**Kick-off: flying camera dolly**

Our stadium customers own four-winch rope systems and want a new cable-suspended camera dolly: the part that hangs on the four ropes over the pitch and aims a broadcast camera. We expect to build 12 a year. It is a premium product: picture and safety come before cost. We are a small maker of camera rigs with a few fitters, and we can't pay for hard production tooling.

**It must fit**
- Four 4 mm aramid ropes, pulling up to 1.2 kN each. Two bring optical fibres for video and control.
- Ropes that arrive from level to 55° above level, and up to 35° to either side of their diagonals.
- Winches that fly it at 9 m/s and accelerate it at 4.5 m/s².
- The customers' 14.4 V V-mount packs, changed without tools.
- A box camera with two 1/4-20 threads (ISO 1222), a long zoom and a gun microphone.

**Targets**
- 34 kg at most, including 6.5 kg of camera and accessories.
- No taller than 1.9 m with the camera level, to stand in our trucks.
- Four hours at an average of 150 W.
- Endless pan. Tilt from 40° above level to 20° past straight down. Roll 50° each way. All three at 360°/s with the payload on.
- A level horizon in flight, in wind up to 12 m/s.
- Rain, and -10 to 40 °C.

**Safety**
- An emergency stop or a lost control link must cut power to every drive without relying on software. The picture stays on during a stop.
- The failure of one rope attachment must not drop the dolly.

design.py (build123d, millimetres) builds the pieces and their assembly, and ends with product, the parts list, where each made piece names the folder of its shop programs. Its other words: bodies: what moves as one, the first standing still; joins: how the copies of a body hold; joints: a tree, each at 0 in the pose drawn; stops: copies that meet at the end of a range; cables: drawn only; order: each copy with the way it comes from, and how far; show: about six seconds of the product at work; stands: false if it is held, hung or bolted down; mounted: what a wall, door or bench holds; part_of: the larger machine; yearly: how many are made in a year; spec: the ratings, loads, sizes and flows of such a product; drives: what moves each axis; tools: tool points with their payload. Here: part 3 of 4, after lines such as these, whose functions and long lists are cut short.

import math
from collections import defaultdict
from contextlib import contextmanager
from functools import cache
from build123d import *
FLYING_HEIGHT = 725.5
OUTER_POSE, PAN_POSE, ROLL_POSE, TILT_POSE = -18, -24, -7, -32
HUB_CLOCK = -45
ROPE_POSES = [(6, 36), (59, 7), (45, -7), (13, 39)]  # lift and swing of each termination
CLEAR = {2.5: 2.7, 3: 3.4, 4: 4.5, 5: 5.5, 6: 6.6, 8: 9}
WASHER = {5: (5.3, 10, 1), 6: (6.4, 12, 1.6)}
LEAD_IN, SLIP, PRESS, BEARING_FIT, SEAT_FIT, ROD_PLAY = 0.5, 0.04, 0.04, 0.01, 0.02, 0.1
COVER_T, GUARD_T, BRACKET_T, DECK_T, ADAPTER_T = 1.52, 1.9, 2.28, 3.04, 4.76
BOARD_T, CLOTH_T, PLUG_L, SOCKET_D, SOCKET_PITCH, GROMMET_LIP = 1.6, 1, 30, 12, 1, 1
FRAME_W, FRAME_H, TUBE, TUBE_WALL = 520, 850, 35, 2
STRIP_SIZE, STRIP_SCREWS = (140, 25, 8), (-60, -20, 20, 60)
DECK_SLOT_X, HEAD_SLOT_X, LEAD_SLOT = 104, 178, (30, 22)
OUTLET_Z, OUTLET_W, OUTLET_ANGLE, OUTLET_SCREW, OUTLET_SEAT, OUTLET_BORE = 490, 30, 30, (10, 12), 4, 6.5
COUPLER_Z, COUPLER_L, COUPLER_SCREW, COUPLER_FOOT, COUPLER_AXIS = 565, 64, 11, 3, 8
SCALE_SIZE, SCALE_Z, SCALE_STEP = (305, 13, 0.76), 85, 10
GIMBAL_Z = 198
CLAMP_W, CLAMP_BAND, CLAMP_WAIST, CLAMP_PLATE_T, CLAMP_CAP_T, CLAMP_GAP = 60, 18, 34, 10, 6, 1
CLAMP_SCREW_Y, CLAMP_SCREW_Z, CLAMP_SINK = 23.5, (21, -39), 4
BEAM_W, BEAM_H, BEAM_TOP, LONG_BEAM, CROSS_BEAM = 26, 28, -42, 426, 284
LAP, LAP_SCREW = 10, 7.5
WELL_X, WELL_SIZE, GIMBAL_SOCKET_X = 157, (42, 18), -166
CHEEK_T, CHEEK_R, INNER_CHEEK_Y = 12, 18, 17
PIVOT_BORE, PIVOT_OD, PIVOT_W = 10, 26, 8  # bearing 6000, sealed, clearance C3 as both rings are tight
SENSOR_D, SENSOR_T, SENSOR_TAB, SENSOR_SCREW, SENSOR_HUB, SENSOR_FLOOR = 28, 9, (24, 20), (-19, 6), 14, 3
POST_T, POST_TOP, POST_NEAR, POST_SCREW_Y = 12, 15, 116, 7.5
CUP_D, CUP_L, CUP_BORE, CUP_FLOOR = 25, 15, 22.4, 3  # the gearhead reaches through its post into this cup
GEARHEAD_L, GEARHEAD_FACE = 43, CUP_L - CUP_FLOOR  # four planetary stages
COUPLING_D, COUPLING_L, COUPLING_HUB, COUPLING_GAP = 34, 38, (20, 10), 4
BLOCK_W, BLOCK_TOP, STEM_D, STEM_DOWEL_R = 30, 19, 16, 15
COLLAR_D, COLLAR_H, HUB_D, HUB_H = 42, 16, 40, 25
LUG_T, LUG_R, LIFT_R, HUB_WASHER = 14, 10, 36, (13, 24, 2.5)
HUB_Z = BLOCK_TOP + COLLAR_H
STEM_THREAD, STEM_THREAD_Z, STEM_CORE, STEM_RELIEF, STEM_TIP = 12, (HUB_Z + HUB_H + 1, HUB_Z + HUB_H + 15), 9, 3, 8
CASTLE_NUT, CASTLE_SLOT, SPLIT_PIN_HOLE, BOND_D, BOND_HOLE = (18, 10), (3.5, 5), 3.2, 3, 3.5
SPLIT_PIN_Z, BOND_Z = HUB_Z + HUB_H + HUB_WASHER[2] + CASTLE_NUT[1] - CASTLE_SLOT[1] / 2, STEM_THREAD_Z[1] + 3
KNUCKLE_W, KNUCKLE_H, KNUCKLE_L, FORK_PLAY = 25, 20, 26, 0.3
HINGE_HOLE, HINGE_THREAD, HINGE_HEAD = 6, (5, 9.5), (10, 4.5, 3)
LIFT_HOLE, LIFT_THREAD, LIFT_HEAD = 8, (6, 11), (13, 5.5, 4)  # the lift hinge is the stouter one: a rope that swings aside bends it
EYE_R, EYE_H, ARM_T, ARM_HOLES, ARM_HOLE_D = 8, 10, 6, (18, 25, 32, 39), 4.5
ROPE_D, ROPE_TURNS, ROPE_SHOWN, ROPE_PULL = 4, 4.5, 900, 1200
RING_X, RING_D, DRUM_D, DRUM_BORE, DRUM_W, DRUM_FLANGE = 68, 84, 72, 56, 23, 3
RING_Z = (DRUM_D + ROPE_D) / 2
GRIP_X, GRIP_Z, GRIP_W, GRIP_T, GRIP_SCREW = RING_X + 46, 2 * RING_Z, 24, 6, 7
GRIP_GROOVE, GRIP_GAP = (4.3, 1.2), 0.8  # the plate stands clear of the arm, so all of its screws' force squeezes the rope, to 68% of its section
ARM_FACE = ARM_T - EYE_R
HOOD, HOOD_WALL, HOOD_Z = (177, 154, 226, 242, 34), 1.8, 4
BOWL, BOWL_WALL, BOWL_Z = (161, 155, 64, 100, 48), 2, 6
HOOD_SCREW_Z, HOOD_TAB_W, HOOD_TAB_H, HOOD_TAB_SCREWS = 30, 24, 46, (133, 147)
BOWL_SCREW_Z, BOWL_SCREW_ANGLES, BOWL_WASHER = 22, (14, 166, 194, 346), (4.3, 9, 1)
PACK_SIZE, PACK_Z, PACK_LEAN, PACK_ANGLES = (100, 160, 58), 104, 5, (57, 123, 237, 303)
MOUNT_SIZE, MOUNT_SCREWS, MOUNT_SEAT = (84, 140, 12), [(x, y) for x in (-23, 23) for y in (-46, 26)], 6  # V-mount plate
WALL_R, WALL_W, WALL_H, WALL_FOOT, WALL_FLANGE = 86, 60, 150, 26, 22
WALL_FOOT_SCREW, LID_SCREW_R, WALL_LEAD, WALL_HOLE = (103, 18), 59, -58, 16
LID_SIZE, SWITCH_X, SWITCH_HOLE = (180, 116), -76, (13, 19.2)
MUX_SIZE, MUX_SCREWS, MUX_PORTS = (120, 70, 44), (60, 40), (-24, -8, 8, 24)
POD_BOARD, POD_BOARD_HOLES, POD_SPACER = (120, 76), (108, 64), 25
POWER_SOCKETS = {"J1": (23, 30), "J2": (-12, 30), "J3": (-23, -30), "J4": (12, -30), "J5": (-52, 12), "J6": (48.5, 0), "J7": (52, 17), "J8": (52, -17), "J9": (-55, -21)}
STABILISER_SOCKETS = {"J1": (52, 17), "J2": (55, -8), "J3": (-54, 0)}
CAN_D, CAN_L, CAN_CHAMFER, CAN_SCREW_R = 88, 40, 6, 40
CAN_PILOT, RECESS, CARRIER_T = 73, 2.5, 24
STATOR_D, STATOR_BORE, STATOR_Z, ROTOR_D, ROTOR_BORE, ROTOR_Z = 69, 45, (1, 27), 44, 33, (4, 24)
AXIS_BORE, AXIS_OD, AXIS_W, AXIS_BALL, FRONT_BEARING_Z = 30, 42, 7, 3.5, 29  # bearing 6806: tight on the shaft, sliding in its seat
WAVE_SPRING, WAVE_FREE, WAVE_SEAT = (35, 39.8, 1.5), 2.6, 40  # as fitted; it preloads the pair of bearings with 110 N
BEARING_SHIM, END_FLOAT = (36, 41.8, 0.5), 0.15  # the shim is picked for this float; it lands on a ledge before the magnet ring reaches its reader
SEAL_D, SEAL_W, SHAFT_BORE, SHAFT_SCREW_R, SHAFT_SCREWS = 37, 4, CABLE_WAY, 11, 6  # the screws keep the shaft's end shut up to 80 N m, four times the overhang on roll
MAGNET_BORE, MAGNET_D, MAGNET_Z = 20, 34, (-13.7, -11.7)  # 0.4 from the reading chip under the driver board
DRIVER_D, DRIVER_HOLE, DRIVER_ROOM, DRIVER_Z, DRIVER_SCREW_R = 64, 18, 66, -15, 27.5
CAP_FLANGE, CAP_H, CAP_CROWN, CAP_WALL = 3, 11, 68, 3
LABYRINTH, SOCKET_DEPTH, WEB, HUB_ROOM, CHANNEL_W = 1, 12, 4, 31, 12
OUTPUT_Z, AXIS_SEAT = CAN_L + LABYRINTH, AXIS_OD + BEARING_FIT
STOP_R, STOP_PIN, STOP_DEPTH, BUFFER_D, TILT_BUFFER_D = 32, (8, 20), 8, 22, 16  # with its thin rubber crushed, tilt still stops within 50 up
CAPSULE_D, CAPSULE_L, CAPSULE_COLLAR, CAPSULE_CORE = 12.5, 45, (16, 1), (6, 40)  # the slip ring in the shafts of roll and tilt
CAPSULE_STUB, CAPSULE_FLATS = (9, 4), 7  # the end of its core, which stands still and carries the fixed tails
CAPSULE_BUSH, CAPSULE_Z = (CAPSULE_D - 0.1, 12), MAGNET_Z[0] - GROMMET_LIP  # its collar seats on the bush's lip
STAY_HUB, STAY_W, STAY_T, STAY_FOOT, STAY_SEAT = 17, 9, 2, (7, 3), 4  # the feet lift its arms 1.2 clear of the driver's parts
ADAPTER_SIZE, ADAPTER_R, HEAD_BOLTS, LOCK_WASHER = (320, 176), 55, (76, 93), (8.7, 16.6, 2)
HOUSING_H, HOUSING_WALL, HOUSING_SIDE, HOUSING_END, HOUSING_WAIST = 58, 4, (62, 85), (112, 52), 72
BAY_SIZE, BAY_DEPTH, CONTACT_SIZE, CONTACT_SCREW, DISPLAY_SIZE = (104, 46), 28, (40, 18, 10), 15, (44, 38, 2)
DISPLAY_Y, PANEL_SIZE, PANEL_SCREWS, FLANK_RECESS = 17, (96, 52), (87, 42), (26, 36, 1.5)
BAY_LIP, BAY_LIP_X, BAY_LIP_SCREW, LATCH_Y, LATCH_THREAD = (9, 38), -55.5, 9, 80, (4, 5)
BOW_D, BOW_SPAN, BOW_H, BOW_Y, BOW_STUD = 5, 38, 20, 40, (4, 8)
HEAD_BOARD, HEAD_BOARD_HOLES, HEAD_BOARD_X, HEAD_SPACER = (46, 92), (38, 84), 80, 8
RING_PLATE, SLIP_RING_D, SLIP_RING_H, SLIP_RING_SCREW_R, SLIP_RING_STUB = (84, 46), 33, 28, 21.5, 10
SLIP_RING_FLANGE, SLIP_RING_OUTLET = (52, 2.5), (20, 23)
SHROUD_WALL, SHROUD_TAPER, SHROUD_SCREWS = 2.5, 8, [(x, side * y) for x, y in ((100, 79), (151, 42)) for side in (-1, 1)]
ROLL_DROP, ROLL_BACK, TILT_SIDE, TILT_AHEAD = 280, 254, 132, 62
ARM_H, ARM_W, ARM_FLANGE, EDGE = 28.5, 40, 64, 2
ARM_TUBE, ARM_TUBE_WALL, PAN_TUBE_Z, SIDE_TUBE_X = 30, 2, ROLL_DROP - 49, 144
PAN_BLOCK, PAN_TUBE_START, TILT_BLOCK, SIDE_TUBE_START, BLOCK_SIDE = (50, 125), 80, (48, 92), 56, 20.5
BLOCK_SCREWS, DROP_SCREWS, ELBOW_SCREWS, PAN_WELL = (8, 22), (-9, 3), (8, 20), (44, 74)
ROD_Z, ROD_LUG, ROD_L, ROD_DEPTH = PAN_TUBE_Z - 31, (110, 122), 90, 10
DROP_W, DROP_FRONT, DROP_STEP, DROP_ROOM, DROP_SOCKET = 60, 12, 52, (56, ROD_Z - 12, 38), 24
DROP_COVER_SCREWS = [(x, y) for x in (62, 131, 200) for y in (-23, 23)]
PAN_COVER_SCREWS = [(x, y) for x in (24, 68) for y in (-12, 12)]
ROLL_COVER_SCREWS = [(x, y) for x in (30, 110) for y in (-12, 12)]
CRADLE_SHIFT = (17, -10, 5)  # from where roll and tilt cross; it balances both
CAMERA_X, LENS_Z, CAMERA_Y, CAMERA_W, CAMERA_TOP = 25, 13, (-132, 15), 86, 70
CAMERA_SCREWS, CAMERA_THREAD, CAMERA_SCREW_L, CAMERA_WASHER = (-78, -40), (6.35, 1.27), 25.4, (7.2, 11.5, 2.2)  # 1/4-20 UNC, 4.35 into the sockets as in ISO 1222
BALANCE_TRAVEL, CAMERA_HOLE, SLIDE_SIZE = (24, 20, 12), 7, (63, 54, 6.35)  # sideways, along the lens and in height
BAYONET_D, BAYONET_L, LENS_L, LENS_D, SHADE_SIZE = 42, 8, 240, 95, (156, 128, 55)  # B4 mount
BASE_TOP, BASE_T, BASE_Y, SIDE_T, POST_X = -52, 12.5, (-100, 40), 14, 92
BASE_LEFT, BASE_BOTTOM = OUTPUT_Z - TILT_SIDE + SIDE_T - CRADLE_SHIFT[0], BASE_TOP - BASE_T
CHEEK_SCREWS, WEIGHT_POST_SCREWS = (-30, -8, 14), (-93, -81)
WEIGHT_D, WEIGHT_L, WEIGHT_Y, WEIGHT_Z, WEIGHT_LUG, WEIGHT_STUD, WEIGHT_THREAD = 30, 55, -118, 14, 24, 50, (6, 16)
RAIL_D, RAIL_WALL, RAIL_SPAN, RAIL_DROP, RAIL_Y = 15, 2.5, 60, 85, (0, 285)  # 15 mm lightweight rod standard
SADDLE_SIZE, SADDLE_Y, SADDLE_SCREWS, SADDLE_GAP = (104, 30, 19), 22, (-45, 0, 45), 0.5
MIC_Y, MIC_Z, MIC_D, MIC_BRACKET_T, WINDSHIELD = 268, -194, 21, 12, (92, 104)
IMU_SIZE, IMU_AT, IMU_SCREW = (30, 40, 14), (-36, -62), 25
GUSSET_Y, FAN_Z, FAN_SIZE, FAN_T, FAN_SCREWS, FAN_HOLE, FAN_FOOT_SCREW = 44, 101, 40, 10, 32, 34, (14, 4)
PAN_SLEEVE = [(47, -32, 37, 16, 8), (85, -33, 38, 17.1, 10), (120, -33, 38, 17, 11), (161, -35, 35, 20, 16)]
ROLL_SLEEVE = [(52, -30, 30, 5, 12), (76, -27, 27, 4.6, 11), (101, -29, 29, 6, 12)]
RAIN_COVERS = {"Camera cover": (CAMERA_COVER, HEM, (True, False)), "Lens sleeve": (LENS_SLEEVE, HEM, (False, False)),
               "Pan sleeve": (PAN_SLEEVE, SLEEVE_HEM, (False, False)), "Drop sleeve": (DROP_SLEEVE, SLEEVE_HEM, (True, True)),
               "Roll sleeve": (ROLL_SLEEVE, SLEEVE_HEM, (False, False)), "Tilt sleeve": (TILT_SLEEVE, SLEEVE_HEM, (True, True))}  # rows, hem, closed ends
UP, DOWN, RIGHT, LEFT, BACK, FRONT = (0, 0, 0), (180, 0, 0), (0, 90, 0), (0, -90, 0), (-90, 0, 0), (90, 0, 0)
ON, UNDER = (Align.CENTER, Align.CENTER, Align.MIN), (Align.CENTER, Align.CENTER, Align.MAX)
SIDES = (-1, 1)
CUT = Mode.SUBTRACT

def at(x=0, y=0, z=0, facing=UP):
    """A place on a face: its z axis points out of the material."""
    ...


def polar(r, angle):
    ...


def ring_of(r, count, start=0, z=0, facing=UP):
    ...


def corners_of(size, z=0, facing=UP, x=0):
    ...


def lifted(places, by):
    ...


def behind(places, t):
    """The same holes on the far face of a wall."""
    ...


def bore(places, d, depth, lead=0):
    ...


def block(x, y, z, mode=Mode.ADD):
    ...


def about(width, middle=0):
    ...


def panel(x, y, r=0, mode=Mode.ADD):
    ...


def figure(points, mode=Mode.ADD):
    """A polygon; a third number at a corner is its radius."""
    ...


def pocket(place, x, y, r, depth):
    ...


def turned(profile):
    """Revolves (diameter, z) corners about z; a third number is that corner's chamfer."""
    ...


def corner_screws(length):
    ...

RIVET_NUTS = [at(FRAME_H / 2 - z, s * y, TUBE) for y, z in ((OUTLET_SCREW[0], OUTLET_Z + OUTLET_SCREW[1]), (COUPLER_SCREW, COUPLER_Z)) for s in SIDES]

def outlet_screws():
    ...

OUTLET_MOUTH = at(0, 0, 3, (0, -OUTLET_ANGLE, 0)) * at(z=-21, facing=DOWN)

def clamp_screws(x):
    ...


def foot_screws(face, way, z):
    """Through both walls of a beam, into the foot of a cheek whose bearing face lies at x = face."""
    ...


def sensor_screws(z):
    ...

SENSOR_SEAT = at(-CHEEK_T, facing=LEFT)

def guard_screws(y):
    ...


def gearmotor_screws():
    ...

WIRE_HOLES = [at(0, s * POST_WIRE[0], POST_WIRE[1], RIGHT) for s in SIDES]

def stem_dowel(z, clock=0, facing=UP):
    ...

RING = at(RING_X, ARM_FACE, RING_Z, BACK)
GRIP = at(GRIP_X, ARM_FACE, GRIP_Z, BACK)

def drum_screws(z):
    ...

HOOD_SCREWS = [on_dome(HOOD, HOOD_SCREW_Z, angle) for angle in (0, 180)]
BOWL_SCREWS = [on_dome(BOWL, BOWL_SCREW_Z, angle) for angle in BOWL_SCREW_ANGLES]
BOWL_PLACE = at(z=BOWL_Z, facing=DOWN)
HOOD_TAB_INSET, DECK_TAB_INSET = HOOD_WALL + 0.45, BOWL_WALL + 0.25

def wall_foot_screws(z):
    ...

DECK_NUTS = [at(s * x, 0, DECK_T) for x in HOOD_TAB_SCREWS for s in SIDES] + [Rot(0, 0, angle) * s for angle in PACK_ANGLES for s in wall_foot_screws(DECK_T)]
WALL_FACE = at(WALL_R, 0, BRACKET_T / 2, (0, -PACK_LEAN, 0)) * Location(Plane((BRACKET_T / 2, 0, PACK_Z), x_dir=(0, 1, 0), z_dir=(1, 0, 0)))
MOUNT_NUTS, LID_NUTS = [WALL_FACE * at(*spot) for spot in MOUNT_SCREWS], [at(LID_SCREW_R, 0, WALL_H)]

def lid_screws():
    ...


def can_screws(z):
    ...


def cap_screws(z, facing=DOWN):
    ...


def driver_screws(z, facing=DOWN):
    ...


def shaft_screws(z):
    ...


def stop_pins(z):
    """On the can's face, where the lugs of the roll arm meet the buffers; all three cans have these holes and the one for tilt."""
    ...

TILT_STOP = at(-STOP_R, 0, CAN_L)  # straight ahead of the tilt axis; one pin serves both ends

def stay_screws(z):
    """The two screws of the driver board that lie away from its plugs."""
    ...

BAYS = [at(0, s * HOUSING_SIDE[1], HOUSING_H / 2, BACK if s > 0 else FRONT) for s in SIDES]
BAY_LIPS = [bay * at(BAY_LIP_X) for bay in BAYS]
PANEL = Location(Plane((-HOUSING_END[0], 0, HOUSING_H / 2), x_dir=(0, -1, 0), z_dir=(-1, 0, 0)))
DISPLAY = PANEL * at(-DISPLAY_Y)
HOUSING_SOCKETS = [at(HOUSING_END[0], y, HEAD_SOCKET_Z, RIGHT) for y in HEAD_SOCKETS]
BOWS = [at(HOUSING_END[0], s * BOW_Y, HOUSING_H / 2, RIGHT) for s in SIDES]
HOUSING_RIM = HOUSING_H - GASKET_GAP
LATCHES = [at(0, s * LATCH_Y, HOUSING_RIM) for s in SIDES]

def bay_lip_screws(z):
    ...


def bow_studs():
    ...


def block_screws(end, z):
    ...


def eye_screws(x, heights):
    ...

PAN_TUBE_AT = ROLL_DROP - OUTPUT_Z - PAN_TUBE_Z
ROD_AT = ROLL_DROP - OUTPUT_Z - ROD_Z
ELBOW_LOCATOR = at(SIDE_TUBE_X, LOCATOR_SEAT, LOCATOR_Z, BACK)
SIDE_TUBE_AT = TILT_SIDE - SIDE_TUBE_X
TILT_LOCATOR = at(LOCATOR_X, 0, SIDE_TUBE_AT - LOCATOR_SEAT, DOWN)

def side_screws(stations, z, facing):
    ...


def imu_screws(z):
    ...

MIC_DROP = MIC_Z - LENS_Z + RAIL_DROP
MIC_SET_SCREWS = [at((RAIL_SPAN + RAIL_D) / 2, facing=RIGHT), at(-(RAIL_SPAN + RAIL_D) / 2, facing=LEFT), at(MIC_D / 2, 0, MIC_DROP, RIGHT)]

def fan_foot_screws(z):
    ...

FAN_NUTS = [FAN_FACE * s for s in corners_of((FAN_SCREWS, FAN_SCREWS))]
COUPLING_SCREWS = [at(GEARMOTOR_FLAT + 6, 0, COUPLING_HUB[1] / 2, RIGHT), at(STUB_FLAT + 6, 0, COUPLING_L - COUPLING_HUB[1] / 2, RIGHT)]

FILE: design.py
def make_shaft_slip_ring_core():
    (core, deep), (stub, high), root = CAPSULE_CORE, CAPSULE_STUB, CAPSULE_COLLAR[1]
    with BuildPart() as p:
        turned([(0, root - deep), (core, root - deep), (core, root), (stub, root), (stub, root + high, LEAD_IN), (0, root + high)])
        for s in SIDES:
            block(about(stub), (s * CAPSULE_FLATS / 2, s * stub), (root, root + high), CUT)
    return p.part


def make_bow():
    with BuildPart() as p:
        with BuildLine(Plane.XZ):
            FilletPolyline((-BOW_SPAN / 2, 0), (-BOW_SPAN / 2, BOW_H), (BOW_SPAN / 2, BOW_H), (BOW_SPAN / 2, 0), radius=7)
        with BuildSketch(Plane(bow_studs()[0])):
            Circle(BOW_D / 2)
        sweep()
        with Locations(*bow_studs()):
            Cylinder(BOW_D / 2 + 1.5, 1.5, align=ON)
            Cylinder(BOW_STUD[0] / 2, BOW_STUD[1], align=UNDER)
    return p.part


def make_latch_pin():
    d, length = LATCH_THREAD
    with BuildPart() as p:
        turned([(0, -length - 5), (d - 1, -length - 5, 0.8), (d - 1, -length), (d, -length), (d, 0), (0, 0)])
        block(about(d), about(0.6), (-1, 0), CUT)
    return p.part


def make_contact_block():
    with BuildPart() as p:
        with BuildSketch():
            RectangleRounded(*CONTACT_SIZE[:2], 3)
        extrude(amount=CONTACT_SIZE[2])
        pocket(at(z=CONTACT_SIZE[2]), about(18), about(10), 2, 6)
        with Locations((-4, 0), (4, 0)):
            Cylinder(1.75, CONTACT_SIZE[2] - 1, align=ON)
        bore([at(s * CONTACT_SCREW, 0, CONTACT_SIZE[2]) for s in SIDES], CLEAR[3], CONTACT_SIZE[2])
    return p.part


def make_display():
    with BuildPart() as p:
        with BuildSketch():
            RectangleRounded(*DISPLAY_SIZE[:2], 3.5)
        extrude(amount=DISPLAY_SIZE[2])
    return p.part


def make_inertial_unit():
    with BuildPart() as p:
        Box(*IMU_SIZE, align=UNDER)
        fillet(p.edges().filter_by(Axis.Z), 3)
        Box(12, 2 * IMU_SCREW + 8, 2, align=UNDER)
        bore([at(0, s * IMU_SCREW) for s in SIDES], CLEAR[3], 2)
    return p.part


def make_camera():
    rear, front = CAMERA_Y
    with BuildPart() as p:
        block(about(CAMERA_W), CAMERA_Y, (BASE_TOP, CAMERA_TOP))
        fillet(p.edges().filter_by(Axis.Y), 10)
        bore([at(0, front, LENS_Z, BACK)], BAYONET_D, BAYONET_L + 2)
        for s in SIDES:
            for z in range(-20, 41, 10):
                block(about(3, s * CAMERA_W / 2), (rear + 15, rear + 60), about(4, z), CUT)
        with Locations(*[at(x, rear, -30, FRONT) for x in (-24, 0, 24)]):
            Cylinder(7, 14, align=ON)
        bore([at(0, y, BASE_TOP, DOWN) for y in CAMERA_SCREWS], CAMERA_THREAD[0], 9)
        bore(fan_foot_screws(CAMERA_TOP), 4, 8)
    return p.part


def make_lens():
    """Along z from the bayonet's flange, with its servo grip on +x."""
    with BuildPart() as p:
        turned([(0, -BAYONET_L), (BAYONET_D, -BAYONET_L, LEAD_IN), (BAYONET_D, 0), (66, 0), (66, 44), (76, 44, 1), (76, 62, 1), (72, 62), (72, 68), (82, 68, 1), (82, 122, 1),
                (78, 122), (78, 130), (90, 130, 1), (90, 196, 1), (86, 196), (86, 204), (LENS_D, 210), (LENS_D, LENS_L), (LENS_D - 8, LENS_L), (LENS_D - 8, LENS_L - 6), (0, LENS_L - 6)])
        with BuildSketch(Plane.XY.offset(42)):
            panel((28, 92), (-26, 40), 18)
        extrude(amount=108)
    return p.part


def make_front_glass():
    with BuildPart() as p:
        with BuildSketch(Plane.XZ):
            with BuildLine():
                Polyline((0, 9), (0, 0), (LENS_D / 2 - 4, 0), (LENS_D / 2 - 4, 2))
                TangentArc((0, 9), (LENS_D / 2 - 4, 2), tangent=(1, 0))
            make_face()
        revolve(axis=Axis.Z)
    return p.part


def make_lens_shade():
    width, high, length = SHADE_SIZE
    with BuildPart() as p:
        for wall, mode in ((0, Mode.ADD), (3, CUT)):
            for z, less in ((wall, 18), (length, 0)):
                with BuildSketch(Plane.XY.offset(z)):
                    RectangleRounded(width - less - 2 * wall, high - less - 2 * wall, 22 - wall)
            loft(mode=mode)
        Cylinder(LENS_D / 2 + 4, 14, align=UNDER)
        bore([at(z=3)], LENS_D, 17)
    return p.part


def make_fan():
    with BuildPart() as p:
        with BuildSketch():
            RectangleRounded(FAN_SIZE, FAN_SIZE, 4)
            Circle(FAN_SIZE / 2 - 1.5, mode=CUT)
            Circle(9)
            with PolarLocations(13.5, 7):
                Rectangle(12, 1.5, rotation=20)
        extrude(amount=FAN_T)
        bore(corners_of((FAN_SCREWS, FAN_SCREWS), FAN_T), CLEAR[3], FAN_T)
    return p.part


def make_windshield():
    d, length = WINDSHIELD
    with BuildPart() as p:
        with BuildSketch(Plane.XZ):
            figure([(MIC_D / 2 - 0.4, 0), (d / 2, 0, 34), (d / 2, length, 44), (0, length), (0, 60), (MIC_D / 2 - 0.4, 60)])
        revolve(axis=Axis.Z)
    return p.part


# ---- Where the links stand
def frame_at(origin, x, z):
    return Location(Plane(origin, x_dir=x, z_dir=z))


def point(place, *xyz):
    return [round(v, 4) for v in (place * Pos(*(xyz or (0, 0, 0)))).position]


def way(place, *xyz):
    return [round(v, 6) for v in ((place * Pos(*xyz)).position - place.position).normalized()]


FRAME = Pos(0, 0, FLYING_HEIGHT)
HALVES = [FRAME * Rot(0, 0, turn) for turn in (0, 180)]
INNER_FACES = [half * Pos(TUBE - FRAME_W / 2, 0, 0) for half in HALVES]
POD = FRAME * Pos(0, 0, FRAME_H)
DECK = POD * Pos(0, 0, DECK_T)
WALLS = [DECK * Rot(0, 0, angle) for angle in PACK_ANGLES]
POWER = DECK * Pos(0, 0, POD_SPACER)
STABILISER = POWER * Pos(0, 0, BOARD_T + POD_SPACER)
LID = DECK * Pos(0, 0, WALL_H)
CROSS = FRAME * at(0, 0, GIMBAL_Z, (OUTER_POSE, 0, 0))
DRIVES = [CROSS * Rot(0, 0, turn) * Pos(x, 0, 0) for turn, x in ((0, POST_NEAR + POST_T), (180, POST_NEAR + POST_T), (90, -POST_NEAR), (270, -POST_NEAR))]
CHEEKS = [CROSS * Rot(0, 0, turn) * Pos(x, 0, 0) for turn, x in ((0, LONG_BEAM / 2), (180, LONG_BEAM / 2), (90, -INNER_CHEEK_Y), (270, -INNER_CHEEK_Y))]
HUB = CROSS * at(0, 0, HUB_Z, (0, 0, HUB_CLOCK))
KNUCKLES = [HUB * Rot(0, 0, 90 * k) * at(LIFT_R, 0, HUB_H - LUG_R, (0, -lift, 0)) for k, (lift, swing) in enumerate(ROPE_POSES)]
ROPE_ARMS = [knuckle * at(KNUCKLE_L, 0, 0, (0, 0, swing)) for knuckle, (lift, swing) in zip(KNUCKLES, ROPE_POSES)]
HOUSING = FRAME * Pos(0, 0, -ADAPTER_T - HOUSING_H)
PANNED = HOUSING * Rot(0, 0, PAN_POSE) * Pos(0, TILT_AHEAD, -ROLL_DROP)

ROLLED = PANNED * Rot(0, ROLL_POSE, 0)
TILTED = ROLLED * Rot(TILT_POSE, 0, 0)
CRADLE = TILTED * Pos(*CRADLE_SHIFT)
PAN_MOTOR = HOUSING * Rot(*DOWN)
PAN_ARM = PANNED * frame_at((0, -TILT_AHEAD, ROLL_DROP - OUTPUT_Z), (0, -1, 0), (0, 0, -1))
ROLL_MOTOR = PANNED * frame_at((0, -ROLL_BACK, 0), (0, 0, 1), (0, 1, 0))
ROLL_ARM = ROLLED * frame_at((0, OUTPUT_Z - ROLL_BACK, 0), (-1, 0, 0), (0, 1, 0))
TILT_MOTOR = ROLLED * frame_at((-TILT_SIDE, 0, 0), (0, -1, 0), (1, 0, 0))
TILT_HUB = TILTED * frame_at((OUTPUT_Z - TILT_SIDE, 0, 0), (0, 1, 0), (1, 0, 0))
TILT_CHEEK = CRADLE * frame_at((BASE_LEFT - SIDE_T, 0, 0), (0, 1, 0), (1, 0, 0))
WEIGHT_POST = CRADLE * frame_at((POST_X, 0, 0), (0, 1, 0), (1, 0, 0))
CAMERA = CRADLE * Pos(CAMERA_X, 0, 0)
RAILS = CAMERA * Pos(0, 0, LENS_Z - RAIL_DROP)
LENS = CAMERA * at(0, CAMERA_Y[1], LENS_Z, BACK)
FAN = CAMERA * at(0, GUSSET_Y + CLOTH_T, FAN_Z, BACK)

# ---- The build: each copy's place, body, joins and way in, in the order of assembly
# Screws and studs go in with medium threadlocker, except thumb screws and those with a lock nut or lock washer; it is not listed as a join
PLACES, BODIES, JOINS, BENCHES = defaultdict(list), defaultdict(list), [], [[]]


def copy_of(piece, place, body):
    PLACES[piece].append(place)
    BODIES[body].append(f"{piece}-{len(PLACES[piece])}")
    return BODIES[body][-1]


def step(names, place, *moves):
    """The moves lead from the place outward, along its own axes."""
    path = [[round(v * Vector(move).length, 4) for v in way(place, *move)] for move in moves or [(0, 0, 60)]]
    BENCHES[-1].append({"put": names, "path": path})


def put(piece, place, body, *moves, join=None):
    name = copy_of(piece, place, body)
    step([name], place, *moves)
    if join:
        JOINS.append([name, *join])
    return name


def fasten(piece, frame, places, body):
    return [put(piece, frame * place, body) for place in places]


def clinch(sheet, d, frame, places, body="frame"):
    for place in places:
        put(f"Clinch nut M{d}", frame * place, body, (0, 0, 8), join=(sheet, "press"))


@contextmanager
def bench(name, place, *moves):
    """What is put inside is built aside, and then goes in as one."""
    BENCHES.append([])
    yield
    steps = BENCHES.pop()
    BENCHES[-1].append({"group": name, "steps": steps})
    step(["@" + name], place, *moves)


def put_bearing(kind, place, fixed, turning, *moves):
    rings = [copy_of(f"{kind} bearing outer ring", place, fixed), copy_of(f"{kind} bearing inner ring", place, turning)]
    step(rings, place, *moves)
    return rings


def build_cross_bar(piece, place):
    bar = put(piece, place, "frame")
    put("Nut strip", place * Pos(0, 0, TUBE_WALL), "frame", (FRAME_W, 0, 0))
    if piece == "Top bar":
        with bench("deck", POD):
            deck = put("Deck", POD, "frame")
            clinch(deck, 4, POD, behind(DECK_NUTS, DECK_T))
            clinch(deck, 4, POD * BOWL_PLACE, behind(BOWL_SCREWS, DECK_TAB_INSET + DECK_T))
        for s in SIDES:
            put("Deck grommet", DECK * at(s * DECK_SLOT_X), "frame", join=(deck, "press"))
        fasten("Button screw M5x16", DECK, [at(x) for x in STRIP_SCREWS], "frame")
    else:
        put("Slot grommet", place * at(HEAD_SLOT_X, facing=DOWN), "frame", join=(bar, "press"))
        put("Adapter plate", FRAME * Pos(0, 0, -ADAPTER_T), "frame", (0, 0, -60))
        fasten("Countersunk screw M5x16", FRAME, [at(x, 0, -ADAPTER_T, DOWN) for x in STRIP_SCREWS], "frame")
    for s in SIDES:
        put("Corner", place * at(s * FRAME_W / 2, 0, 0, (0, -45 * s, 0)), "frame", (s * 70, 0, -70))
    fasten("Button screw M4x10", place, corner_screws(FRAME_W), "frame")


def build_frame():
    build_cross_bar("Bottom bar", FRAME)
    uprights = [half * at(-FRAME_W / 2, 0, FRAME_H / 2, RIGHT) for half in HALVES]
    names = [put("Upright", place, "frame", (-100, 0, 0)) for place in uprights]
    with bench("top of the frame", POD, (0, 0, 100)):
        build_cross_bar("Top bar", POD * Rot(*DOWN))
    for half, face, place, name in zip(HALVES, INNER_FACES, uprights, names):
        fasten("Button screw M4x10", place, corner_screws(FRAME_H), "frame")
        put("Scale strip", half * at(-FRAME_W / 2, 0, SCALE_Z, LEFT), "frame", join=(name, "glue"))
        for hole in RIVET_NUTS:
            put("Rivet nut", place * hole, "frame", join=(name, "stake"))
        put("Cable outlet", face * Pos(0, 0, OUTLET_Z), "frame", (60, 0, 0))
        fasten("Button screw M3x12", face * Pos(0, 0, OUTLET_Z), outlet_screws(), "frame")
        put("Fibre coupler", face * Pos(0, 0, COUPLER_Z), "frame", (60, 0, 0))
        fasten("Button screw M3x12", face, [at(COUPLER_FOOT, s * COUPLER_SCREW, COUPLER_Z, RIGHT) for s in SIDES], "frame")
    put("Cord grommet", INNER_FACES[0] * Pos(0, 0, OUTLET_Z) * OUTLET_MOUTH, "frame", join=("Cable outlet-1", "press"))


def build_pod():
    for turn, screw in zip((0, 180), HOOD_SCREWS):
        tab = DECK * Rot(0, 0, turn)
        with bench(f"hood tab {turn}", tab):
            name = put("Hood tab", tab, "frame")
            clinch(name, 4, POD * Pos(0, 0, HOOD_Z), behind([screw], HOOD_TAB_INSET + BRACKET_T))
        fasten("Button screw M4x8", tab, [at(x, 0, BRACKET_T) for x in HOOD_TAB_SCREWS], "frame")
    for board, place in (("Power board", POWER), ("Stabiliser board", STABILISER)):
        fasten("Long spacer", place, corners_of(POD_BOARD_HOLES, -POD_SPACER), "frame")
        put(board, place, "frame")
    fasten("Button screw M3x6", STABILISER, corners_of(POD_BOARD_HOLES, BOARD_T), "frame")
    for k, wall in enumerate(WALLS, 1):
        with bench(f"battery wall {k}", wall, (0, 0, 200)):
            name = put("Battery wall", wall, "frame")
            clinch(name, 3, wall, behind(MOUNT_NUTS, BRACKET_T))
            clinch(name, 4, wall, behind(LID_NUTS, BRACKET_T))
            put("Wall grommet", wall * WALL_FACE * at(0, WALL_LEAD, -BRACKET_T, DOWN), "frame", join=(name, "press"))
        fasten("Button screw M4x8", wall, wall_foot_screws(BRACKET_T), "frame")
    with bench("core lid", LID):
        lid = put("Core lid", LID, "frame")
        put("Main switch", LID * Pos(SWITCH_X, 0, BRACKET_T), "frame", join=(lid, "snap"))
        put("Fibre multiplexer", LID * Pos(0, 0, BRACKET_T), "frame")
        fasten("Button screw M3x6", LID, corners_of(MUX_SCREWS, facing=DOWN), "frame")
    fasten("Button screw M4x8", LID, lid_screws(), "frame")
    for wall in WALLS:
        put("Battery plate", wall * WALL_FACE, "frame")
        fasten("Cap screw M3x10", wall * WALL_FACE, [at(*spot, MOUNT_SEAT) for spot in MOUNT_SCREWS], "frame")
    put("Bowl", POD * BOWL_PLACE, "frame", (0, 0, 60), (0, 400, 0))
    fasten("Bowl washer", POD * BOWL_PLACE, BOWL_SCREWS, "frame")
    fasten("Button screw M4x10", POD * BOWL_PLACE, lifted(BOWL_SCREWS, BOWL_WASHER[2]), "frame")


def close_pod():
    for k, wall in enumerate(WALLS, 1):
        put("Battery", wall * WALL_FACE * Pos(0, 0, MOUNT_SIZE[2]), "frame", (0, 50, 0), (0, 0, 100), join=(f"Battery plate-{k}", "snap"))  # both poles meet in the plate's contact block, not drawn
    put("Hood", POD * Pos(0, 0, HOOD_Z), "frame", (0, 0, 260))
    fasten("Thumb screw", POD * Pos(0, 0, HOOD_Z), HOOD_SCREWS, "frame")


def put_shaft_slip_ring(motor, rotor, board, shaft, fixed, turning):
    """Goes in through the driver board's hole. The rubber bush turns its housing, and gives way if the stay is off centre."""
    bush = put("Shaft slip ring bush", rotor * at(z=MAGNET_Z[0], facing=DOWN), turning, join=(shaft, "press"))
    seat, stay = motor * at(z=CAPSULE_Z, facing=DOWN), board * Pos(0, 0, BOARD_T)
    ring = [copy_of("Shaft slip ring", seat, turning), copy_of("Shaft slip ring core", seat, fixed)]
    step(ring, seat, (0, 0, 80))
    JOINS.append([ring[0], bush, "press"])
    put("Slip ring stay", stay, fixed)
    fasten("Button screw M3x10", stay, stay_screws(STAY_SEAT), fixed)


def build_axis(name, motor, output, carrier, fixed, turning):
    """One direct drive, built into its carrier; output is the place of the link that it turns."""
    rotor, rearward = output * Pos(0, 0, -OUTPUT_Z), (0, 0, -70)
    shim = motor * Pos(0, 0, -RECESS - AXIS_W - BEARING_SHIM[2])
    put("Wave spring", shim * Pos(0, 0, -WAVE_SPRING[2]), fixed)
    put("Bearing shim", shim, fixed)
    with bench(f"{name} rotor", motor):  # both bearings are pressed on by their inner rings; carrier and can then slide over the outer ones
        shaft = put("Motor shaft", rotor, turning)
        put("Rotor", rotor * Pos(0, 0, ROTOR_Z[0]), turning, rearward, join=(shaft, "glue"))
        for z, move in ((-RECESS - AXIS_W, rearward), (FRONT_BEARING_Z, (0, 0, 70))):
            JOINS.append([put_bearing("Axis", motor * Pos(0, 0, z), fixed, turning, move)[1], shaft, "press"])
        put("Encoder magnet", rotor * Pos(0, 0, MAGNET_Z[0]), turning, rearward, join=(shaft, "glue"))
        put("Shaft dowel", output * Pos(-SHAFT_SCREW_R, 0, SOCKET_DEPTH - 6), turning, join=(shaft, "press"))
    with bench(f"{name} can", motor, (0, 0, 80)):
        can = put("Motor can", motor, fixed)
        put("Stator", motor, fixed, rearward, join=(can, "glue"))
        put("Shaft seal", motor * Pos(0, 0, CAN_L - SEAL_W), fixed, join=(can, "press"))
        for stop in {"roll": stop_pins(CAN_L), "tilt": [TILT_STOP]}.get(name, []):
            pin = put("Stop pin", motor * stop * Pos(0, 0, -STOP_DEPTH), fixed, join=(can, "press"))
            put("Tilt buffer" if name == "tilt" else "Stop buffer", motor * stop, fixed, join=(pin, "press"))
    fasten("Button screw M4x30", motor, can_screws(-CARRIER_T), fixed)
    board, screws = motor * at(z=DRIVER_Z, facing=DOWN), driver_screws(BOARD_T, UP)
    put("Driver board", board, fixed)
    if name == "pan":
        fasten("Button screw M3x6", board, screws, fixed)
        put("Slip ring bush", rotor * at(z=MAGNET_Z[0], facing=DOWN), turning, join=(shaft, "press"))
    else:
        fasten("Button screw M3x6", board, screws[:1], fixed)
        put_shaft_slip_ring(motor, rotor, board, shaft, fixed, turning)
    cap, thick = ("Slip ring plate", DECK_T) if name == "pan" else ("Motor cap", CAP_FLANGE)
    put(cap, motor * at(z=-CARRIER_T, facing=DOWN), fixed)
    fasten("Button screw M3x8", motor, cap_screws(-CARRIER_T - thick), fixed)


def put_link(piece, place, body):
    name = put(piece, place, body)
    fasten("Cap screw M4x12", place, shaft_screws(SOCKET_DEPTH + WEB), body)
    return name


def put_cover(piece, place, screws, body):
    put(piece, place, body)
    fasten("Button screw M3x6", place, [at(*spot, COVER_T) for spot in screws], body)


def build_pan_housing():
    housing = put("Pan housing", HOUSING, "frame")
    build_axis("pan", PAN_MOTOR, PAN_ARM, housing, "frame", "pan arm")
    ring = HOUSING * Pos(0, 0, CARRIER_T + DECK_T)
    step([copy_of("Slip ring", ring, "frame"), copy_of("Slip ring rotor", ring, "pan arm")], ring)
    JOINS.append(["Slip ring rotor-1", "Slip ring bush-1", "press"])
    fasten("Button screw M3x6", ring, ring_of(SLIP_RING_SCREW_R, 3, 60, SLIP_RING_FLANGE[1]), "frame")
    for bow in BOWS:
        put("Guard bow", HOUSING * bow, "frame")
        for stud in behind(bow_studs(), HOUSING_WALL):
            put("Nut M4", HOUSING * bow * stud, "frame", (0, 0, 20))
    board = HOUSING * Pos(HEAD_BOARD_X, 0, HOUSING_WALL + HEAD_SPACER)
    fasten("Short spacer", board, corners_of(HEAD_BOARD_HOLES, -HEAD_SPACER), "frame")
    put("Head board", board, "frame")
    fasten("Button screw M3x6", board, corners_of(HEAD_BOARD_HOLES, BOARD_T), "frame")
    fasten("Head socket", HOUSING, HOUSING_SOCKETS, "frame")
    put("Display", HOUSING * DISPLAY * Pos(0, 0, -DISPLAY_SIZE[2]), "frame", join=(housing, "glue"))
    put("Display panel", HOUSING * PANEL, "frame")
    fasten("Button screw M3x6", HOUSING * PANEL, corners_of(PANEL_SCREWS, COVER_T), "frame")
    fasten("Latch pin", HOUSING, LATCHES, "frame")
    for lip in BAY_LIPS:
        put("Bay lip", HOUSING * lip, "frame")
        fasten("Button screw M3x6", HOUSING * lip, bay_lip_screws(COVER_T), "frame")
    for floor in lifted(BAYS, -BAY_DEPTH):
        put("Bay contact block", HOUSING * floor, "frame")  # not wired: the dolly feeds the head and its own bays stay empty
        fasten("Button screw M3x16", HOUSING * floor, [at(s * CONTACT_SCREW, 0, CONTACT_SIZE[2]) for s in SIDES], "frame")
    put("Housing gasket", HOUSING * Pos(0, 0, HOUSING_RIM), "frame")


def build_arms():
    arm = put_link("Pan arm", PAN_ARM, "pan arm")
    put_cover("Pan arm cover", PAN_ARM * Pos(0, 0, ARM_H), PAN_COVER_SCREWS, "pan arm")
    tube = put("Pan tube", PAN_ARM * at(PAN_TUBE_START, 0, PAN_TUBE_AT, RIGHT), "pan arm", join=(arm, "clamp"))
    fasten("Cap screw M5x20", PAN_ARM, block_screws(PAN_BLOCK[1], PAN_TUBE_AT), "pan arm")
    with bench("drop arm", ROLL_MOTOR, (0, 0, -80)):
        drop = put("Drop arm", ROLL_MOTOR, "pan arm", join=(tube, "clamp"))
        build_axis("roll", ROLL_MOTOR, ROLL_ARM, drop, "pan arm", "roll arm")
        put("Balance rod", ROLL_MOTOR * Pos(ROD_Z, 0, DROP_FRONT - ROD_DEPTH + ROD_L), "pan arm")
        put("Nut M6", PAN_ARM * at(ROD_LUG[1], 0, ROD_AT, RIGHT), "pan arm", (0, 0, -60))
    put("Nut M6", PAN_ARM * at(ROD_LUG[0], 0, ROD_AT, LEFT), "pan arm", (0, 0, 16), (60, 0, 0))
    fasten("Cap screw M5x20", ROLL_MOTOR, eye_screws(PAN_TUBE_Z, DROP_SCREWS), "pan arm")
    put_cover("Drop arm cover", ROLL_MOTOR * at(z=-CARRIER_T, facing=DOWN), DROP_COVER_SCREWS, "pan arm")
    arm = put_link("Roll arm", ROLL_ARM, "roll arm")
    put_cover("Roll arm cover", ROLL_ARM * Pos(0, 0, ARM_H), ROLL_COVER_SCREWS, "roll arm")
    tube = put("Side tube", ROLL_ARM * Pos(SIDE_TUBE_X, 0, 0), "roll arm", join=(arm, "clamp"))
    put("Tube plug", ROLL_ARM * at(SIDE_TUBE_X, facing=DOWN), "roll arm", join=(tube, "press"))
    fasten("Cap screw M5x20", ROLL_ARM, eye_screws(SIDE_TUBE_X, ELBOW_SCREWS), "roll arm")
    put("Button screw M6x12", ROLL_ARM * ELBOW_LOCATOR, "roll arm")
    with bench("tilt drive and camera", ROLLED, (0, 400, 0)):
        mount = put("Tilt mount", TILT_MOTOR, "roll arm", join=(tube, "clamp"))
        build_axis("tilt", TILT_MOTOR, TILT_HUB, mount, "roll arm", "cradle")
        fasten("Cap screw M5x20", TILT_MOTOR, block_screws(TILT_BLOCK[1], SIDE_TUBE_AT), "roll arm")
        build_cradle()
        build_payload()
    put("Button screw M6x12", TILT_MOTOR * TILT_LOCATOR, "roll arm")


def close_sleeve(name, sleeve, place, body):
    hem = RAIN_COVERS[f"{name} sleeve"][1]
    put(f"{name} flap", place * Pos(0, 0, hem - CLOTH_T), body, (200, 0, 0), join=(sleeve, "sew"))


def dress_arms():
    cap = CARRIER_T + CAP_H
    for name, link, body, under, y, z in (("Tilt", TILT_MOTOR, "roll arm", "Motor cap-2", 0, cap), ("Roll", ROLL_ARM, "roll arm", "Roll arm-1", ROLL_SLEEVE[1][0], 0),
                                          ("Pan", PAN_ARM, "pan arm", "Pan arm-1", PAN_SLEEVE[1][0], ARM_H - 2 * PAN_TUBE_AT),
                                          ("Drop", ROLL_MOTOR, "pan arm", "Motor cap-1", 0, cap)):
        place = link * frame_at((0, 0, 0), (0, 1, 0), (0, 0, -1))
        moves = [(0, 0, 16), (0, 200, 0)] if link is PAN_ARM else [(0, 0, 100)]
        pad = put("Sleeve pad", place * Pos(0, y, z), body, *moves, join=(under, "glue"))
        sleeve = put(f"{name} sleeve", place, body, *moves, join=(pad, "sew"))  # sewn to the loop half, which pulls off; both halves are drawn as one pad
        close_sleeve(name, sleeve, place, body)


def build_cradle():
    with bench("cheek and base", TILT_CHEEK):
        put("Cradle cheek", TILT_HUB, "cradle")
        put("Cradle base", CRADLE * Pos(0, 0, BASE_BOTTOM), "cradle", (60, 0, 0))
        fasten("Washer M5", TILT_CHEEK, side_screws(CHEEK_SCREWS, 6, DOWN), "cradle")
        fasten("Cap screw M5x20", TILT_CHEEK, side_screws(CHEEK_SCREWS, 5, DOWN), "cradle")
    fasten("Cap screw M4x12", TILT_HUB, shaft_screws(SOCKET_DEPTH + WEB), "cradle")
    put("Weight post", WEIGHT_POST, "cradle")
    fasten("Cap screw M5x20", WEIGHT_POST, side_screws(WEIGHT_POST_SCREWS, SIDE_T - 5, UP), "cradle")
    put("Inertial unit", CRADLE * Pos(*IMU_AT, BASE_BOTTOM), "cradle", (0, 0, -60))
    fasten("Button screw M3x8", CRADLE, imu_screws(BASE_BOTTOM - 2), "cradle")
    rails = [put("Rail", RAILS * at(x, RAIL_Y[0], 0, BACK), "cradle", (0, 60, 0)) for x in about(RAIL_SPAN)]
    saddle = put("Rail saddle", RAILS * Pos(0, SADDLE_Y, 0), "cradle", (0, 0, -60))
    JOINS.extend([rail, saddle, "clamp"] for rail in rails)
    fasten("Cap screw M4x30", RAILS, [at(x, SADDLE_Y, RAIL_D / 2 - SADDLE_GAP - SADDLE_SIZE[2], DOWN) for x in SADDLE_SCREWS], "cradle")
    for side in (TILT_CHEEK, WEIGHT_POST):
        lug = side * at(WEIGHT_Y, WEIGHT_Z, SIDE_T / 2, BACK)
        with bench(f"weight and stud {len(PLACES['Weight stud']) + 1}", lug):
            put("Counterweight", lug * Pos(0, 0, WEIGHT_LUG / 2), "cradle")
            put("Weight stud", lug * Pos(0, 0, WEIGHT_STUD / 2), "cradle", (0, 0, -60))
        put("Counterweight", lug * at(z=-WEIGHT_LUG / 2, facing=DOWN), "cradle")


def build_payload():
    camera = put("Camera", CAMERA, "cradle", (0, 0, 150))
    put("Balance slide", CAMERA * Pos(0, 0, BASE_BOTTOM - SLIDE_SIZE[2]), "cradle", (0, 0, -60))
    seats = [at(0, y, BASE_BOTTOM - SLIDE_SIZE[2], DOWN) for y in CAMERA_SCREWS]
    fasten("Camera washer", CAMERA, seats, "cradle")
    fasten("Camera screw", CAMERA, lifted(seats, CAMERA_WASHER[2]), "cradle")
    step([copy_of("Lens", LENS, "cradle"), copy_of("Front glass", LENS * Pos(0, 0, LENS_L - 6), "cradle"), copy_of("Lens shade", LENS * Pos(0, 0, LENS_L), "cradle")], LENS)
    JOINS.append(["Lens-1", camera, "clamp"])  # a B4 bayonet: the camera's ring clamps three lugs, which are not drawn
    bracket = RAILS * Pos(0, MIC_Y, 0)
    put("Microphone bracket", bracket, "cradle", (0, 80, 0))
    microphone = put("Microphone", bracket * at(0, 0, MIC_DROP, BACK), "cradle")
    fasten("Set screw M4x6", bracket, lifted(MIC_SET_SCREWS, 6), "cradle")
    put("Windshield", bracket * at(0, 30, MIC_DROP, BACK), "cradle", (0, 0, 80), join=(microphone, "press"))
    top = CAMERA * Pos(0, 0, CAMERA_TOP)
    with bench("fan bracket", top):
        clinch(put("Fan bracket", top, "cradle"), 3, top, behind(FAN_NUTS, BRACKET_T), "cradle")
    fasten("Button screw M4x8", CAMERA, fan_foot_screws(CAMERA_TOP + BRACKET_T), "cradle")
    with bench("rain cover", CRADLE, (0, 0, 220)):
        gusset = put("Cover gusset", CRADLE * at(0, GUSSET_Y + CLOTH_T, 0, FRONT), "cradle")
        put("Camera cover", CRADLE, "cradle", (0, -60, 0), join=(gusset, "sew"))
        sleeve = put("Lens sleeve", CRADLE, "cradle", (0, 60, 0), join=(gusset, "sew"))
    close_sleeve("Lens", sleeve, CRADLE, "cradle")
    put("Fan", FAN, "cradle")
    put("Fan horn", FAN, "cradle", (0, 0, 12), (0, -100, 0))
    fasten("Cap screw M3x20", FAN, corners_of((FAN_SCREWS, FAN_SCREWS), FAN_T + 4), "cradle")


def build_cheek(k, turning, journal):
    """The journal's far end stands on the anvil, and a sleeve presses the bearing on by its inner ring. Then one cheek of each axis gets the sensor that reads the pivot."""
    with bench(f"cheek {k + 1}", CHEEKS[k], (-80, 0, 0)):
        cheek = put("Bearing cheek", CHEEKS[k], "cross")
        outer, inner = put_bearing("Pivot", CHEEKS[k] * at(-PIVOT_W, facing=RIGHT), "cross", turning)
        JOINS.append([outer, cheek, "press"])
    JOINS.append([inner, journal, "press"])
    if k % 2:
        seat = CHEEKS[k] * SENSOR_SEAT
        step([copy_of("Angle sensor", seat, "cross"), copy_of("Angle sensor rotor", seat, turning)], seat)
        fasten("Button screw M3x16", seat, sensor_screws(SENSOR_T), "cross")


def build_gimbal():
    put("Cross beam", CROSS * at(0, 0, BEAM_TOP, (0, 0, 90)), "cross")
    put("Long beam", CROSS * Pos(0, 0, BEAM_TOP), "cross")
    fasten("Cap screw M4x20", CROSS, corners_of((2 * LAP_SCREW, 2 * LAP_SCREW), BEAM_TOP - BEAM_H, DOWN), "cross")
    with bench("centre block", CROSS):
        stem = put("Hub stem", CROSS, "hub")
        shaft = put("Inner shaft", CROSS * frame_at((0, 0, 0), (0, 0, 1), (0, 1, 0)), "hub", (0, 0, 120))
        put("Cross pin", CROSS * at(-BLOCK_W / 2, facing=RIGHT), "hub", join=(stem, "press"))
        for k in (2, 3):
            build_cheek(k, "hub", shaft)
    for k, half in enumerate(HALVES):
        with bench(f"pivot {k + 1}", CHEEKS[k]):
            name = put("Clamp plate", half * Pos(FRAME_W / 2 - TUBE, 0, GIMBAL_Z), "frame")
            pin = put("Pivot pin", CROSS * Rot(0, 0, 180 * k) * at(FRAME_W / 2 - TUBE, facing=LEFT), "frame", (0, 0, -80), join=(name, "press"))
            build_cheek(k, "frame", pin)
    for cheek in CHEEKS:
        fasten("Button screw M4x12", cheek, foot_screws(0, -1, BEAM_TOP), "cross")
    for k, (drive, turning) in enumerate(zip(DRIVES, ("frame", "frame", "hub", "hub")), 1):
        axis = drive * frame_at((0, 0, 0), (0, 0, 1), (1, 0, 0))
        coupling, motor = axis * Pos(0, 0, CUP_L + COUPLING_GAP), axis * Pos(0, 0, GEARHEAD_FACE)
        put("Slip coupling", coupling, turning, (0, 0, -24), (80, 0, 0))
        with bench(f"gimbal drive {k}", drive, (-14, 0, 0), (0, 0, 100)):
            post = put("Motor post", drive, "cross")
            for hole in WIRE_HOLES:
                put("Wire grommet", drive * hole, "cross", join=(post, "press"))
            step([copy_of("Gearmotor", motor, "cross"), copy_of("Gearmotor shaft", motor, turning)], motor, (0, 0, -60))
            fasten("Cap screw M2.5x8", drive, gearmotor_screws(), "cross")
            put("Motor guard", drive, "cross")
            fasten("Button screw M2.5x6", drive, guard_screws(BEAM_W / 2 + GUARD_T), "cross")
        fasten("Cap screw M4x30", drive, [at(-POST_T / 2, s * POST_SCREW_Y, BEAM_TOP - BEAM_H + 6, DOWN) for s in SIDES], "cross")
        fasten("Set screw M4x6", coupling, COUPLING_SCREWS, turning)
    for piece in ("Gimbal socket", "Gimbal plug"):
        put(piece, CROSS * at(GIMBAL_SOCKET_X, BEAM_W / 2, BEAM_TOP - BEAM_H / 2, BACK), "cross")


def put_hinge_bolt(bolt, d, middle, grip, body):
    place = middle * Pos(0, 0, grip / 2)
    put(bolt, place, body)
    for piece, depth in ((f"Washer M{d}", grip), (f"Lock nut M{d}", grip + WASHER[d][2])):
        put(piece, *behind([place], depth), body)


def put_bushes(bush, lug, middle, thick, body):
    for facing in (UP, DOWN):
        put(bush, middle * at(facing=facing) * Pos(0, 0, thick / 2), body, (0, 0, 20), join=(lug, "press"))

def build_hub():
    put("Hub dowel", CROSS * stem_dowel(BLOCK_TOP - 6)[0], "hub", join=("Hub stem-1", "press"))
    put("Collar", CROSS * Pos(0, 0, BLOCK_TOP), "hub")
    with bench("rope hub", HUB):
        hub = put("Hub", HUB, "hub")
        for knuckle in KNUCKLES:
            put_bushes("Lift bush", hub, knuckle * at(facing=BACK), LUG_T, "hub")
        for k, knuckle in enumerate(KNUCKLES, 1):
            put("Knuckle", knuckle, f"knuckle {k}", (60, 0, 0))
            put_hinge_bolt("Lift bolt", LIFT_THREAD[0], knuckle * at(facing=BACK), KNUCKLE_W, f"knuckle {k}")
        for k, arm in enumerate(ROPE_ARMS, 1):
            body = f"termination {k}"
            with bench(body, arm, (60, 0, 0)):
                put_bushes("Swivel bush", put("Rope arm", arm, body), arm, EYE_H, body)
                put("Rope drum", arm * RING, body)
                fasten("Button screw M3x12", arm * RING, drum_screws(-ARM_T), body)
                put("Rope end", arm * GRIP, body)
                put("Rope clamp", arm * GRIP * Pos(0, 0, GRIP_GAP), body)
                fasten("Cap screw M4x12", arm * GRIP, corners_of((2 * GRIP_SCREW, 2 * GRIP_SCREW), GRIP_GAP + GRIP_T), body)
            put_hinge_bolt("Hinge bolt", HINGE_THREAD[0], arm, KNUCKLE_H, f"knuckle {k}")
    put("Hub washer", HUB * Pos(0, 0, HUB_H), "hub")
    put("Castle nut", CROSS * at(0, 0, HUB_Z + HUB_H + HUB_WASHER[2], (0, 0, 30)), "hub")
    put("Split pin", CROSS * frame_at((0, 0, SPLIT_PIN_Z), (0, 1, 0), (1, 0, 0)), "hub", (0, 0, 30))


def build_dolly():
    build_frame()
    build_pod()
    with bench("head", FRAME, (0, 0, -100)):
        build_pan_housing()
        build_arms()
        dress_arms()
    fasten("Lock washer", FRAME, corners_of(HEAD_BOLTS), "frame")
    fasten("Cap screw M8x20", FRAME, corners_of(HEAD_BOLTS, LOCK_WASHER[2]), "frame")
    fasten("Head plug", HOUSING, HOUSING_SOCKETS, "frame")
    with bench("shroud", FRAME, (120, 0, 0)):
        shroud = put("Plug shroud", FRAME * Pos(0, 0, -ADAPTER_T), "frame")
        for spot in SHROUD_SCREWS:
            put("Insert", FRAME * Pos(*spot, -ADAPTER_T), "frame", join=(shroud, "press"))  # pressed in hot, with a knurl
    fasten("Cap screw M3x10", FRAME, [at(*spot) for spot in SHROUD_SCREWS], "frame")
    with bench("gimbal", FRAME, (0, -400, 0)):
        build_gimbal()
        build_hub()
    for k, half in enumerate(HALVES, 1):
        cap = half * Pos(FRAME_W / 2, 0, GIMBAL_Z)
        put("Clamp cap", cap, "frame", (60, 0, 0), join=(f"Upright-{3 - k}", "clamp"))
        fasten("Cap screw M4x45", cap, clamp_screws(CLAMP_CAP_T - CLAMP_SINK), "frame")
    close_pod()


# ---- Ropes and leads
ROPE, WIRE_ROPE, RED_LEAD, BLACK_LEAD = "white plastic", "stainless steel", "red rubber", "black rubber"
POLES = [(-2.5, RED_LEAD), (2.5, BLACK_LEAD)]
# The ropes' tails hang in bights behind the frame, slack at every angle of gimbal and swivels: places and headings
FIBRE_BIGHTS = [[((212, 30, 345), (0.6, 1, -0.4)), ((310, 160, 330), (0, 0, 1)), ((238, 70, 430), (-0.7, -1, 0.9))],
                [((-120, 230, 360), (-0.6, 0, -1)), ((-187, 60, 370), (-0.3, -0.7, 1))]]
LOOP_X, LOOP_Z = RING_X + 8, RING_Z - 21  # where the safety loop lies in each ring; it and its bond stay slack with all four ropes at their lowest
STOWED_BIGHT = [((90, 180, 405), (0.8, 0.6, -0.4)), ((235, 260, 380), (0.1, 0, 1))]


def lead(d, finish, *runs, widest=3.6):
    """A cable through corners given as (body, frame, corner, ...); each corner is rounded as widely as its neighbours allow."""
    spots = [(body, Vector(point(frame, *xyz))) for body, frame, *corners in runs for xyz in corners]
    legs = [b - a for (_, a), (_, b) in zip(spots, spots[1:])]
    bends = [0, *(math.tan(math.radians(a.get_angle(b)) / 2) for a, b in zip(legs, legs[1:])), 0]
    through = [(*spots[0], legs[0])]
    for k, (body, spot) in enumerate(spots[1:-1], 1):
        before, after = legs[k - 1], legs[k]
        radius = min(widest * d, 0.97 * before.length / (bends[k - 1] + bends[k] + 1e-6), 0.97 * after.length / (bends[k] + bends[k + 1] + 1e-6))
        reach = max(radius * bends[k], 0.5)
        through += [(body, spot - before.normalized() * reach, before), (body, spot + after.normalized() * reach, after)]
    through.append((*spots[-1], legs[-1]))
    return cable(d, finish, [mark(body, Location(), spot, heading) for body, spot, heading in through])


def mark(body, frame, spot, heading):
    return [body, point(frame, *spot), way(frame, *heading)]


def cable(d, finish, through):
    return {"d": d, "finish": finish, "through": through}


def rope(k, *tail):
    """From the direction of its corner pulley, round the drum, under the clamp and through its knot. A fibre is drawn out of the braid to pass the knot."""
    body, arm, first, quarters = f"termination {k}", ROPE_ARMS[k - 1], ARM_FACE + ROPE_D / 2 + 0.2, int(4 * ROPE_TURNS)
    advance = (DRUM_W - ROPE_D - 0.4) / quarters
    through = [mark(body, arm, (ROPE_SHOWN, first, 0), (-1, 0, 0))]
    for q in range(quarters + 1):
        down, inward = polar(RING_Z, 90 * q)
        through.append(mark(body, arm, (RING_X - inward, first + q * advance, RING_Z - down), (-down, 0.6 * advance, inward)))
    through += [mark(body, arm, (GRIP_X + x, ARM_FACE + ROPE_D / 4, GRIP_Z), (1, 0, 0)) for x in (-GRIP_W / 2, GRIP_W / 2 + 3 * ROPE_D)]
    return cable(ROPE_D, ROPE, through + list(tail or [mark(body, arm, (300, first, ROPE_D), (1, 0, 0))]))


def ropes():
    """Two tails bring their fibres to the couplers, one is stowed in the pod, and one is taped to its own rope."""
    right, left = [[*[mark("frame", FRAME, *spot) for spot in bight], mark("frame", face, (COUPLER_AXIS + 8, s * 24, COUPLER_Z - 75), (0, -s * 0.5, 1)),
                    mark("frame", face, (COUPLER_AXIS, 0, COUPLER_Z - COUPLER_L / 2), (0, 0, 1))] for s, face, bight in zip(SIDES, INNER_FACES[::-1], FIBRE_BIGHTS)]
    stowed = [*[mark("frame", FRAME, *spot) for spot in STOWED_BIGHT], mark("frame", POD, (*polar(BOWL[0] + 6, 35), 20), (0, 0, 1))]
    loop = [mark(f"termination {k}", arm, (LOOP_X, y, LOOP_Z), (0.3 * s, 1, 0)) for k, arm in enumerate(ROPE_ARMS, 1) for y, s in ((-EYE_R - 3, 1), (DRUM_W + 4, -1))]
    ends = [mark(f"termination {k}", ROPE_ARMS[k - 1], (LOOP_X, DRUM_W + 4, LOOP_Z), (-s, s, 0)) for k, s in ((1, 1), (3, -1))]
    eye = [mark("hub", CROSS, (x, 0, BOND_Z), (-1, 0, 0)) for x in (STEM_CORE, -STEM_CORE)]
    bond = [ends[0], *eye, ends[1]]  # a second way for the load, from the safety loop to the stem
    return [rope(1, *right), rope(2, *stowed), rope(3, *left), rope(4), cable(ROPE_D, ROPE, loop + loop[:1]), cable(BOND_D, WIRE_ROPE, bond)]


def pod_leads():
    low, high, edge = POD_SPACER + BOARD_T + 3, 2 * (POD_SPACER + BOARD_T) + 3, POWER_SOCKETS["J7"][0]
    port, top = MUX_SIZE[0] / 2 + 6, WALL_H + BRACKET_T + MUX_SIZE[2] - 12
    power, logic = ({name: spot[1] for name, spot in sockets.items()} for sockets in (POWER_SOCKETS, STABILISER_SOCKETS))
    leads = []
    for wall, (x, y) in zip(WALLS, POWER_SOCKETS.values()):
        socket = DECK * at(x, y, low, (0, 0, 180 * (y < 0)))
        leads += [lead(3, finish, ("frame", wall * WALL_FACE, (-u, WALL_LEAD, 0), (-u, WALL_LEAD, -10)), ("frame", socket, (u, 22, 0), (u, -2, 0))) for u, finish in POLES]
    leads += [
        *[lead(4, RED_LEAD, ("frame", DECK, (-edge, power["J5"] + y, low), (SWITCH_X, power["J5"] + y, low), (SWITCH_X, y, WALL_H + BRACKET_T - 20))) for y in about(7)],
        lead(4, RED_LEAD, ("frame", DECK, (edge, power["J7"], low), (80, power["J7"], low), (80, logic["J1"], high), (edge, logic["J1"], high))),
        lead(3.5, RED_LEAD, ("frame", DECK, (edge, power["J8"], low), (92, power["J8"], low), (92, MUX_PORTS[0], top), (port, MUX_PORTS[0], top))),
        lead(2.5, RED_LEAD, ("frame", DECK, (-edge, power["J9"], low), (-92, power["J9"], low), (-92, MUX_PORTS[0], top), (-port, MUX_PORTS[0], top))),
        lead(3.5, "white rubber", ("frame", DECK, (edge, logic["J2"], high), (96, logic["J2"], high), (96, MUX_PORTS[1], top), (port, MUX_PORTS[1], top))),
    ]
    start, gap = (COUPLER_AXIS, 0, COUPLER_Z + COUPLER_L / 2), polar(BOWL[0] + 6, 170)
    spare = [mark("frame", FRAME, (-250, 50, 640), (-1, 0, -0.5)), mark("frame", FRAME, (-325, 50, 690), (0, 0, 1)), mark("frame", FRAME, (-235, 45, 815), (1, 0, 0))]
    for half, face, finish, slack in zip(HALVES, INNER_FACES, ("white rubber", "yellow rubber"), (spare, [])):
        leads.append(cable(2.5, finish, [mark("frame", face, start, (0, 0, 1)), *slack, mark("frame", half, (*gap, FRAME_H + BOWL_Z), (0, 0, 1)),
                                         mark("frame", half, (-port, MUX_PORTS[3], FRAME_H + DECK_T + top), (1, 0, 0))]))
    return leads
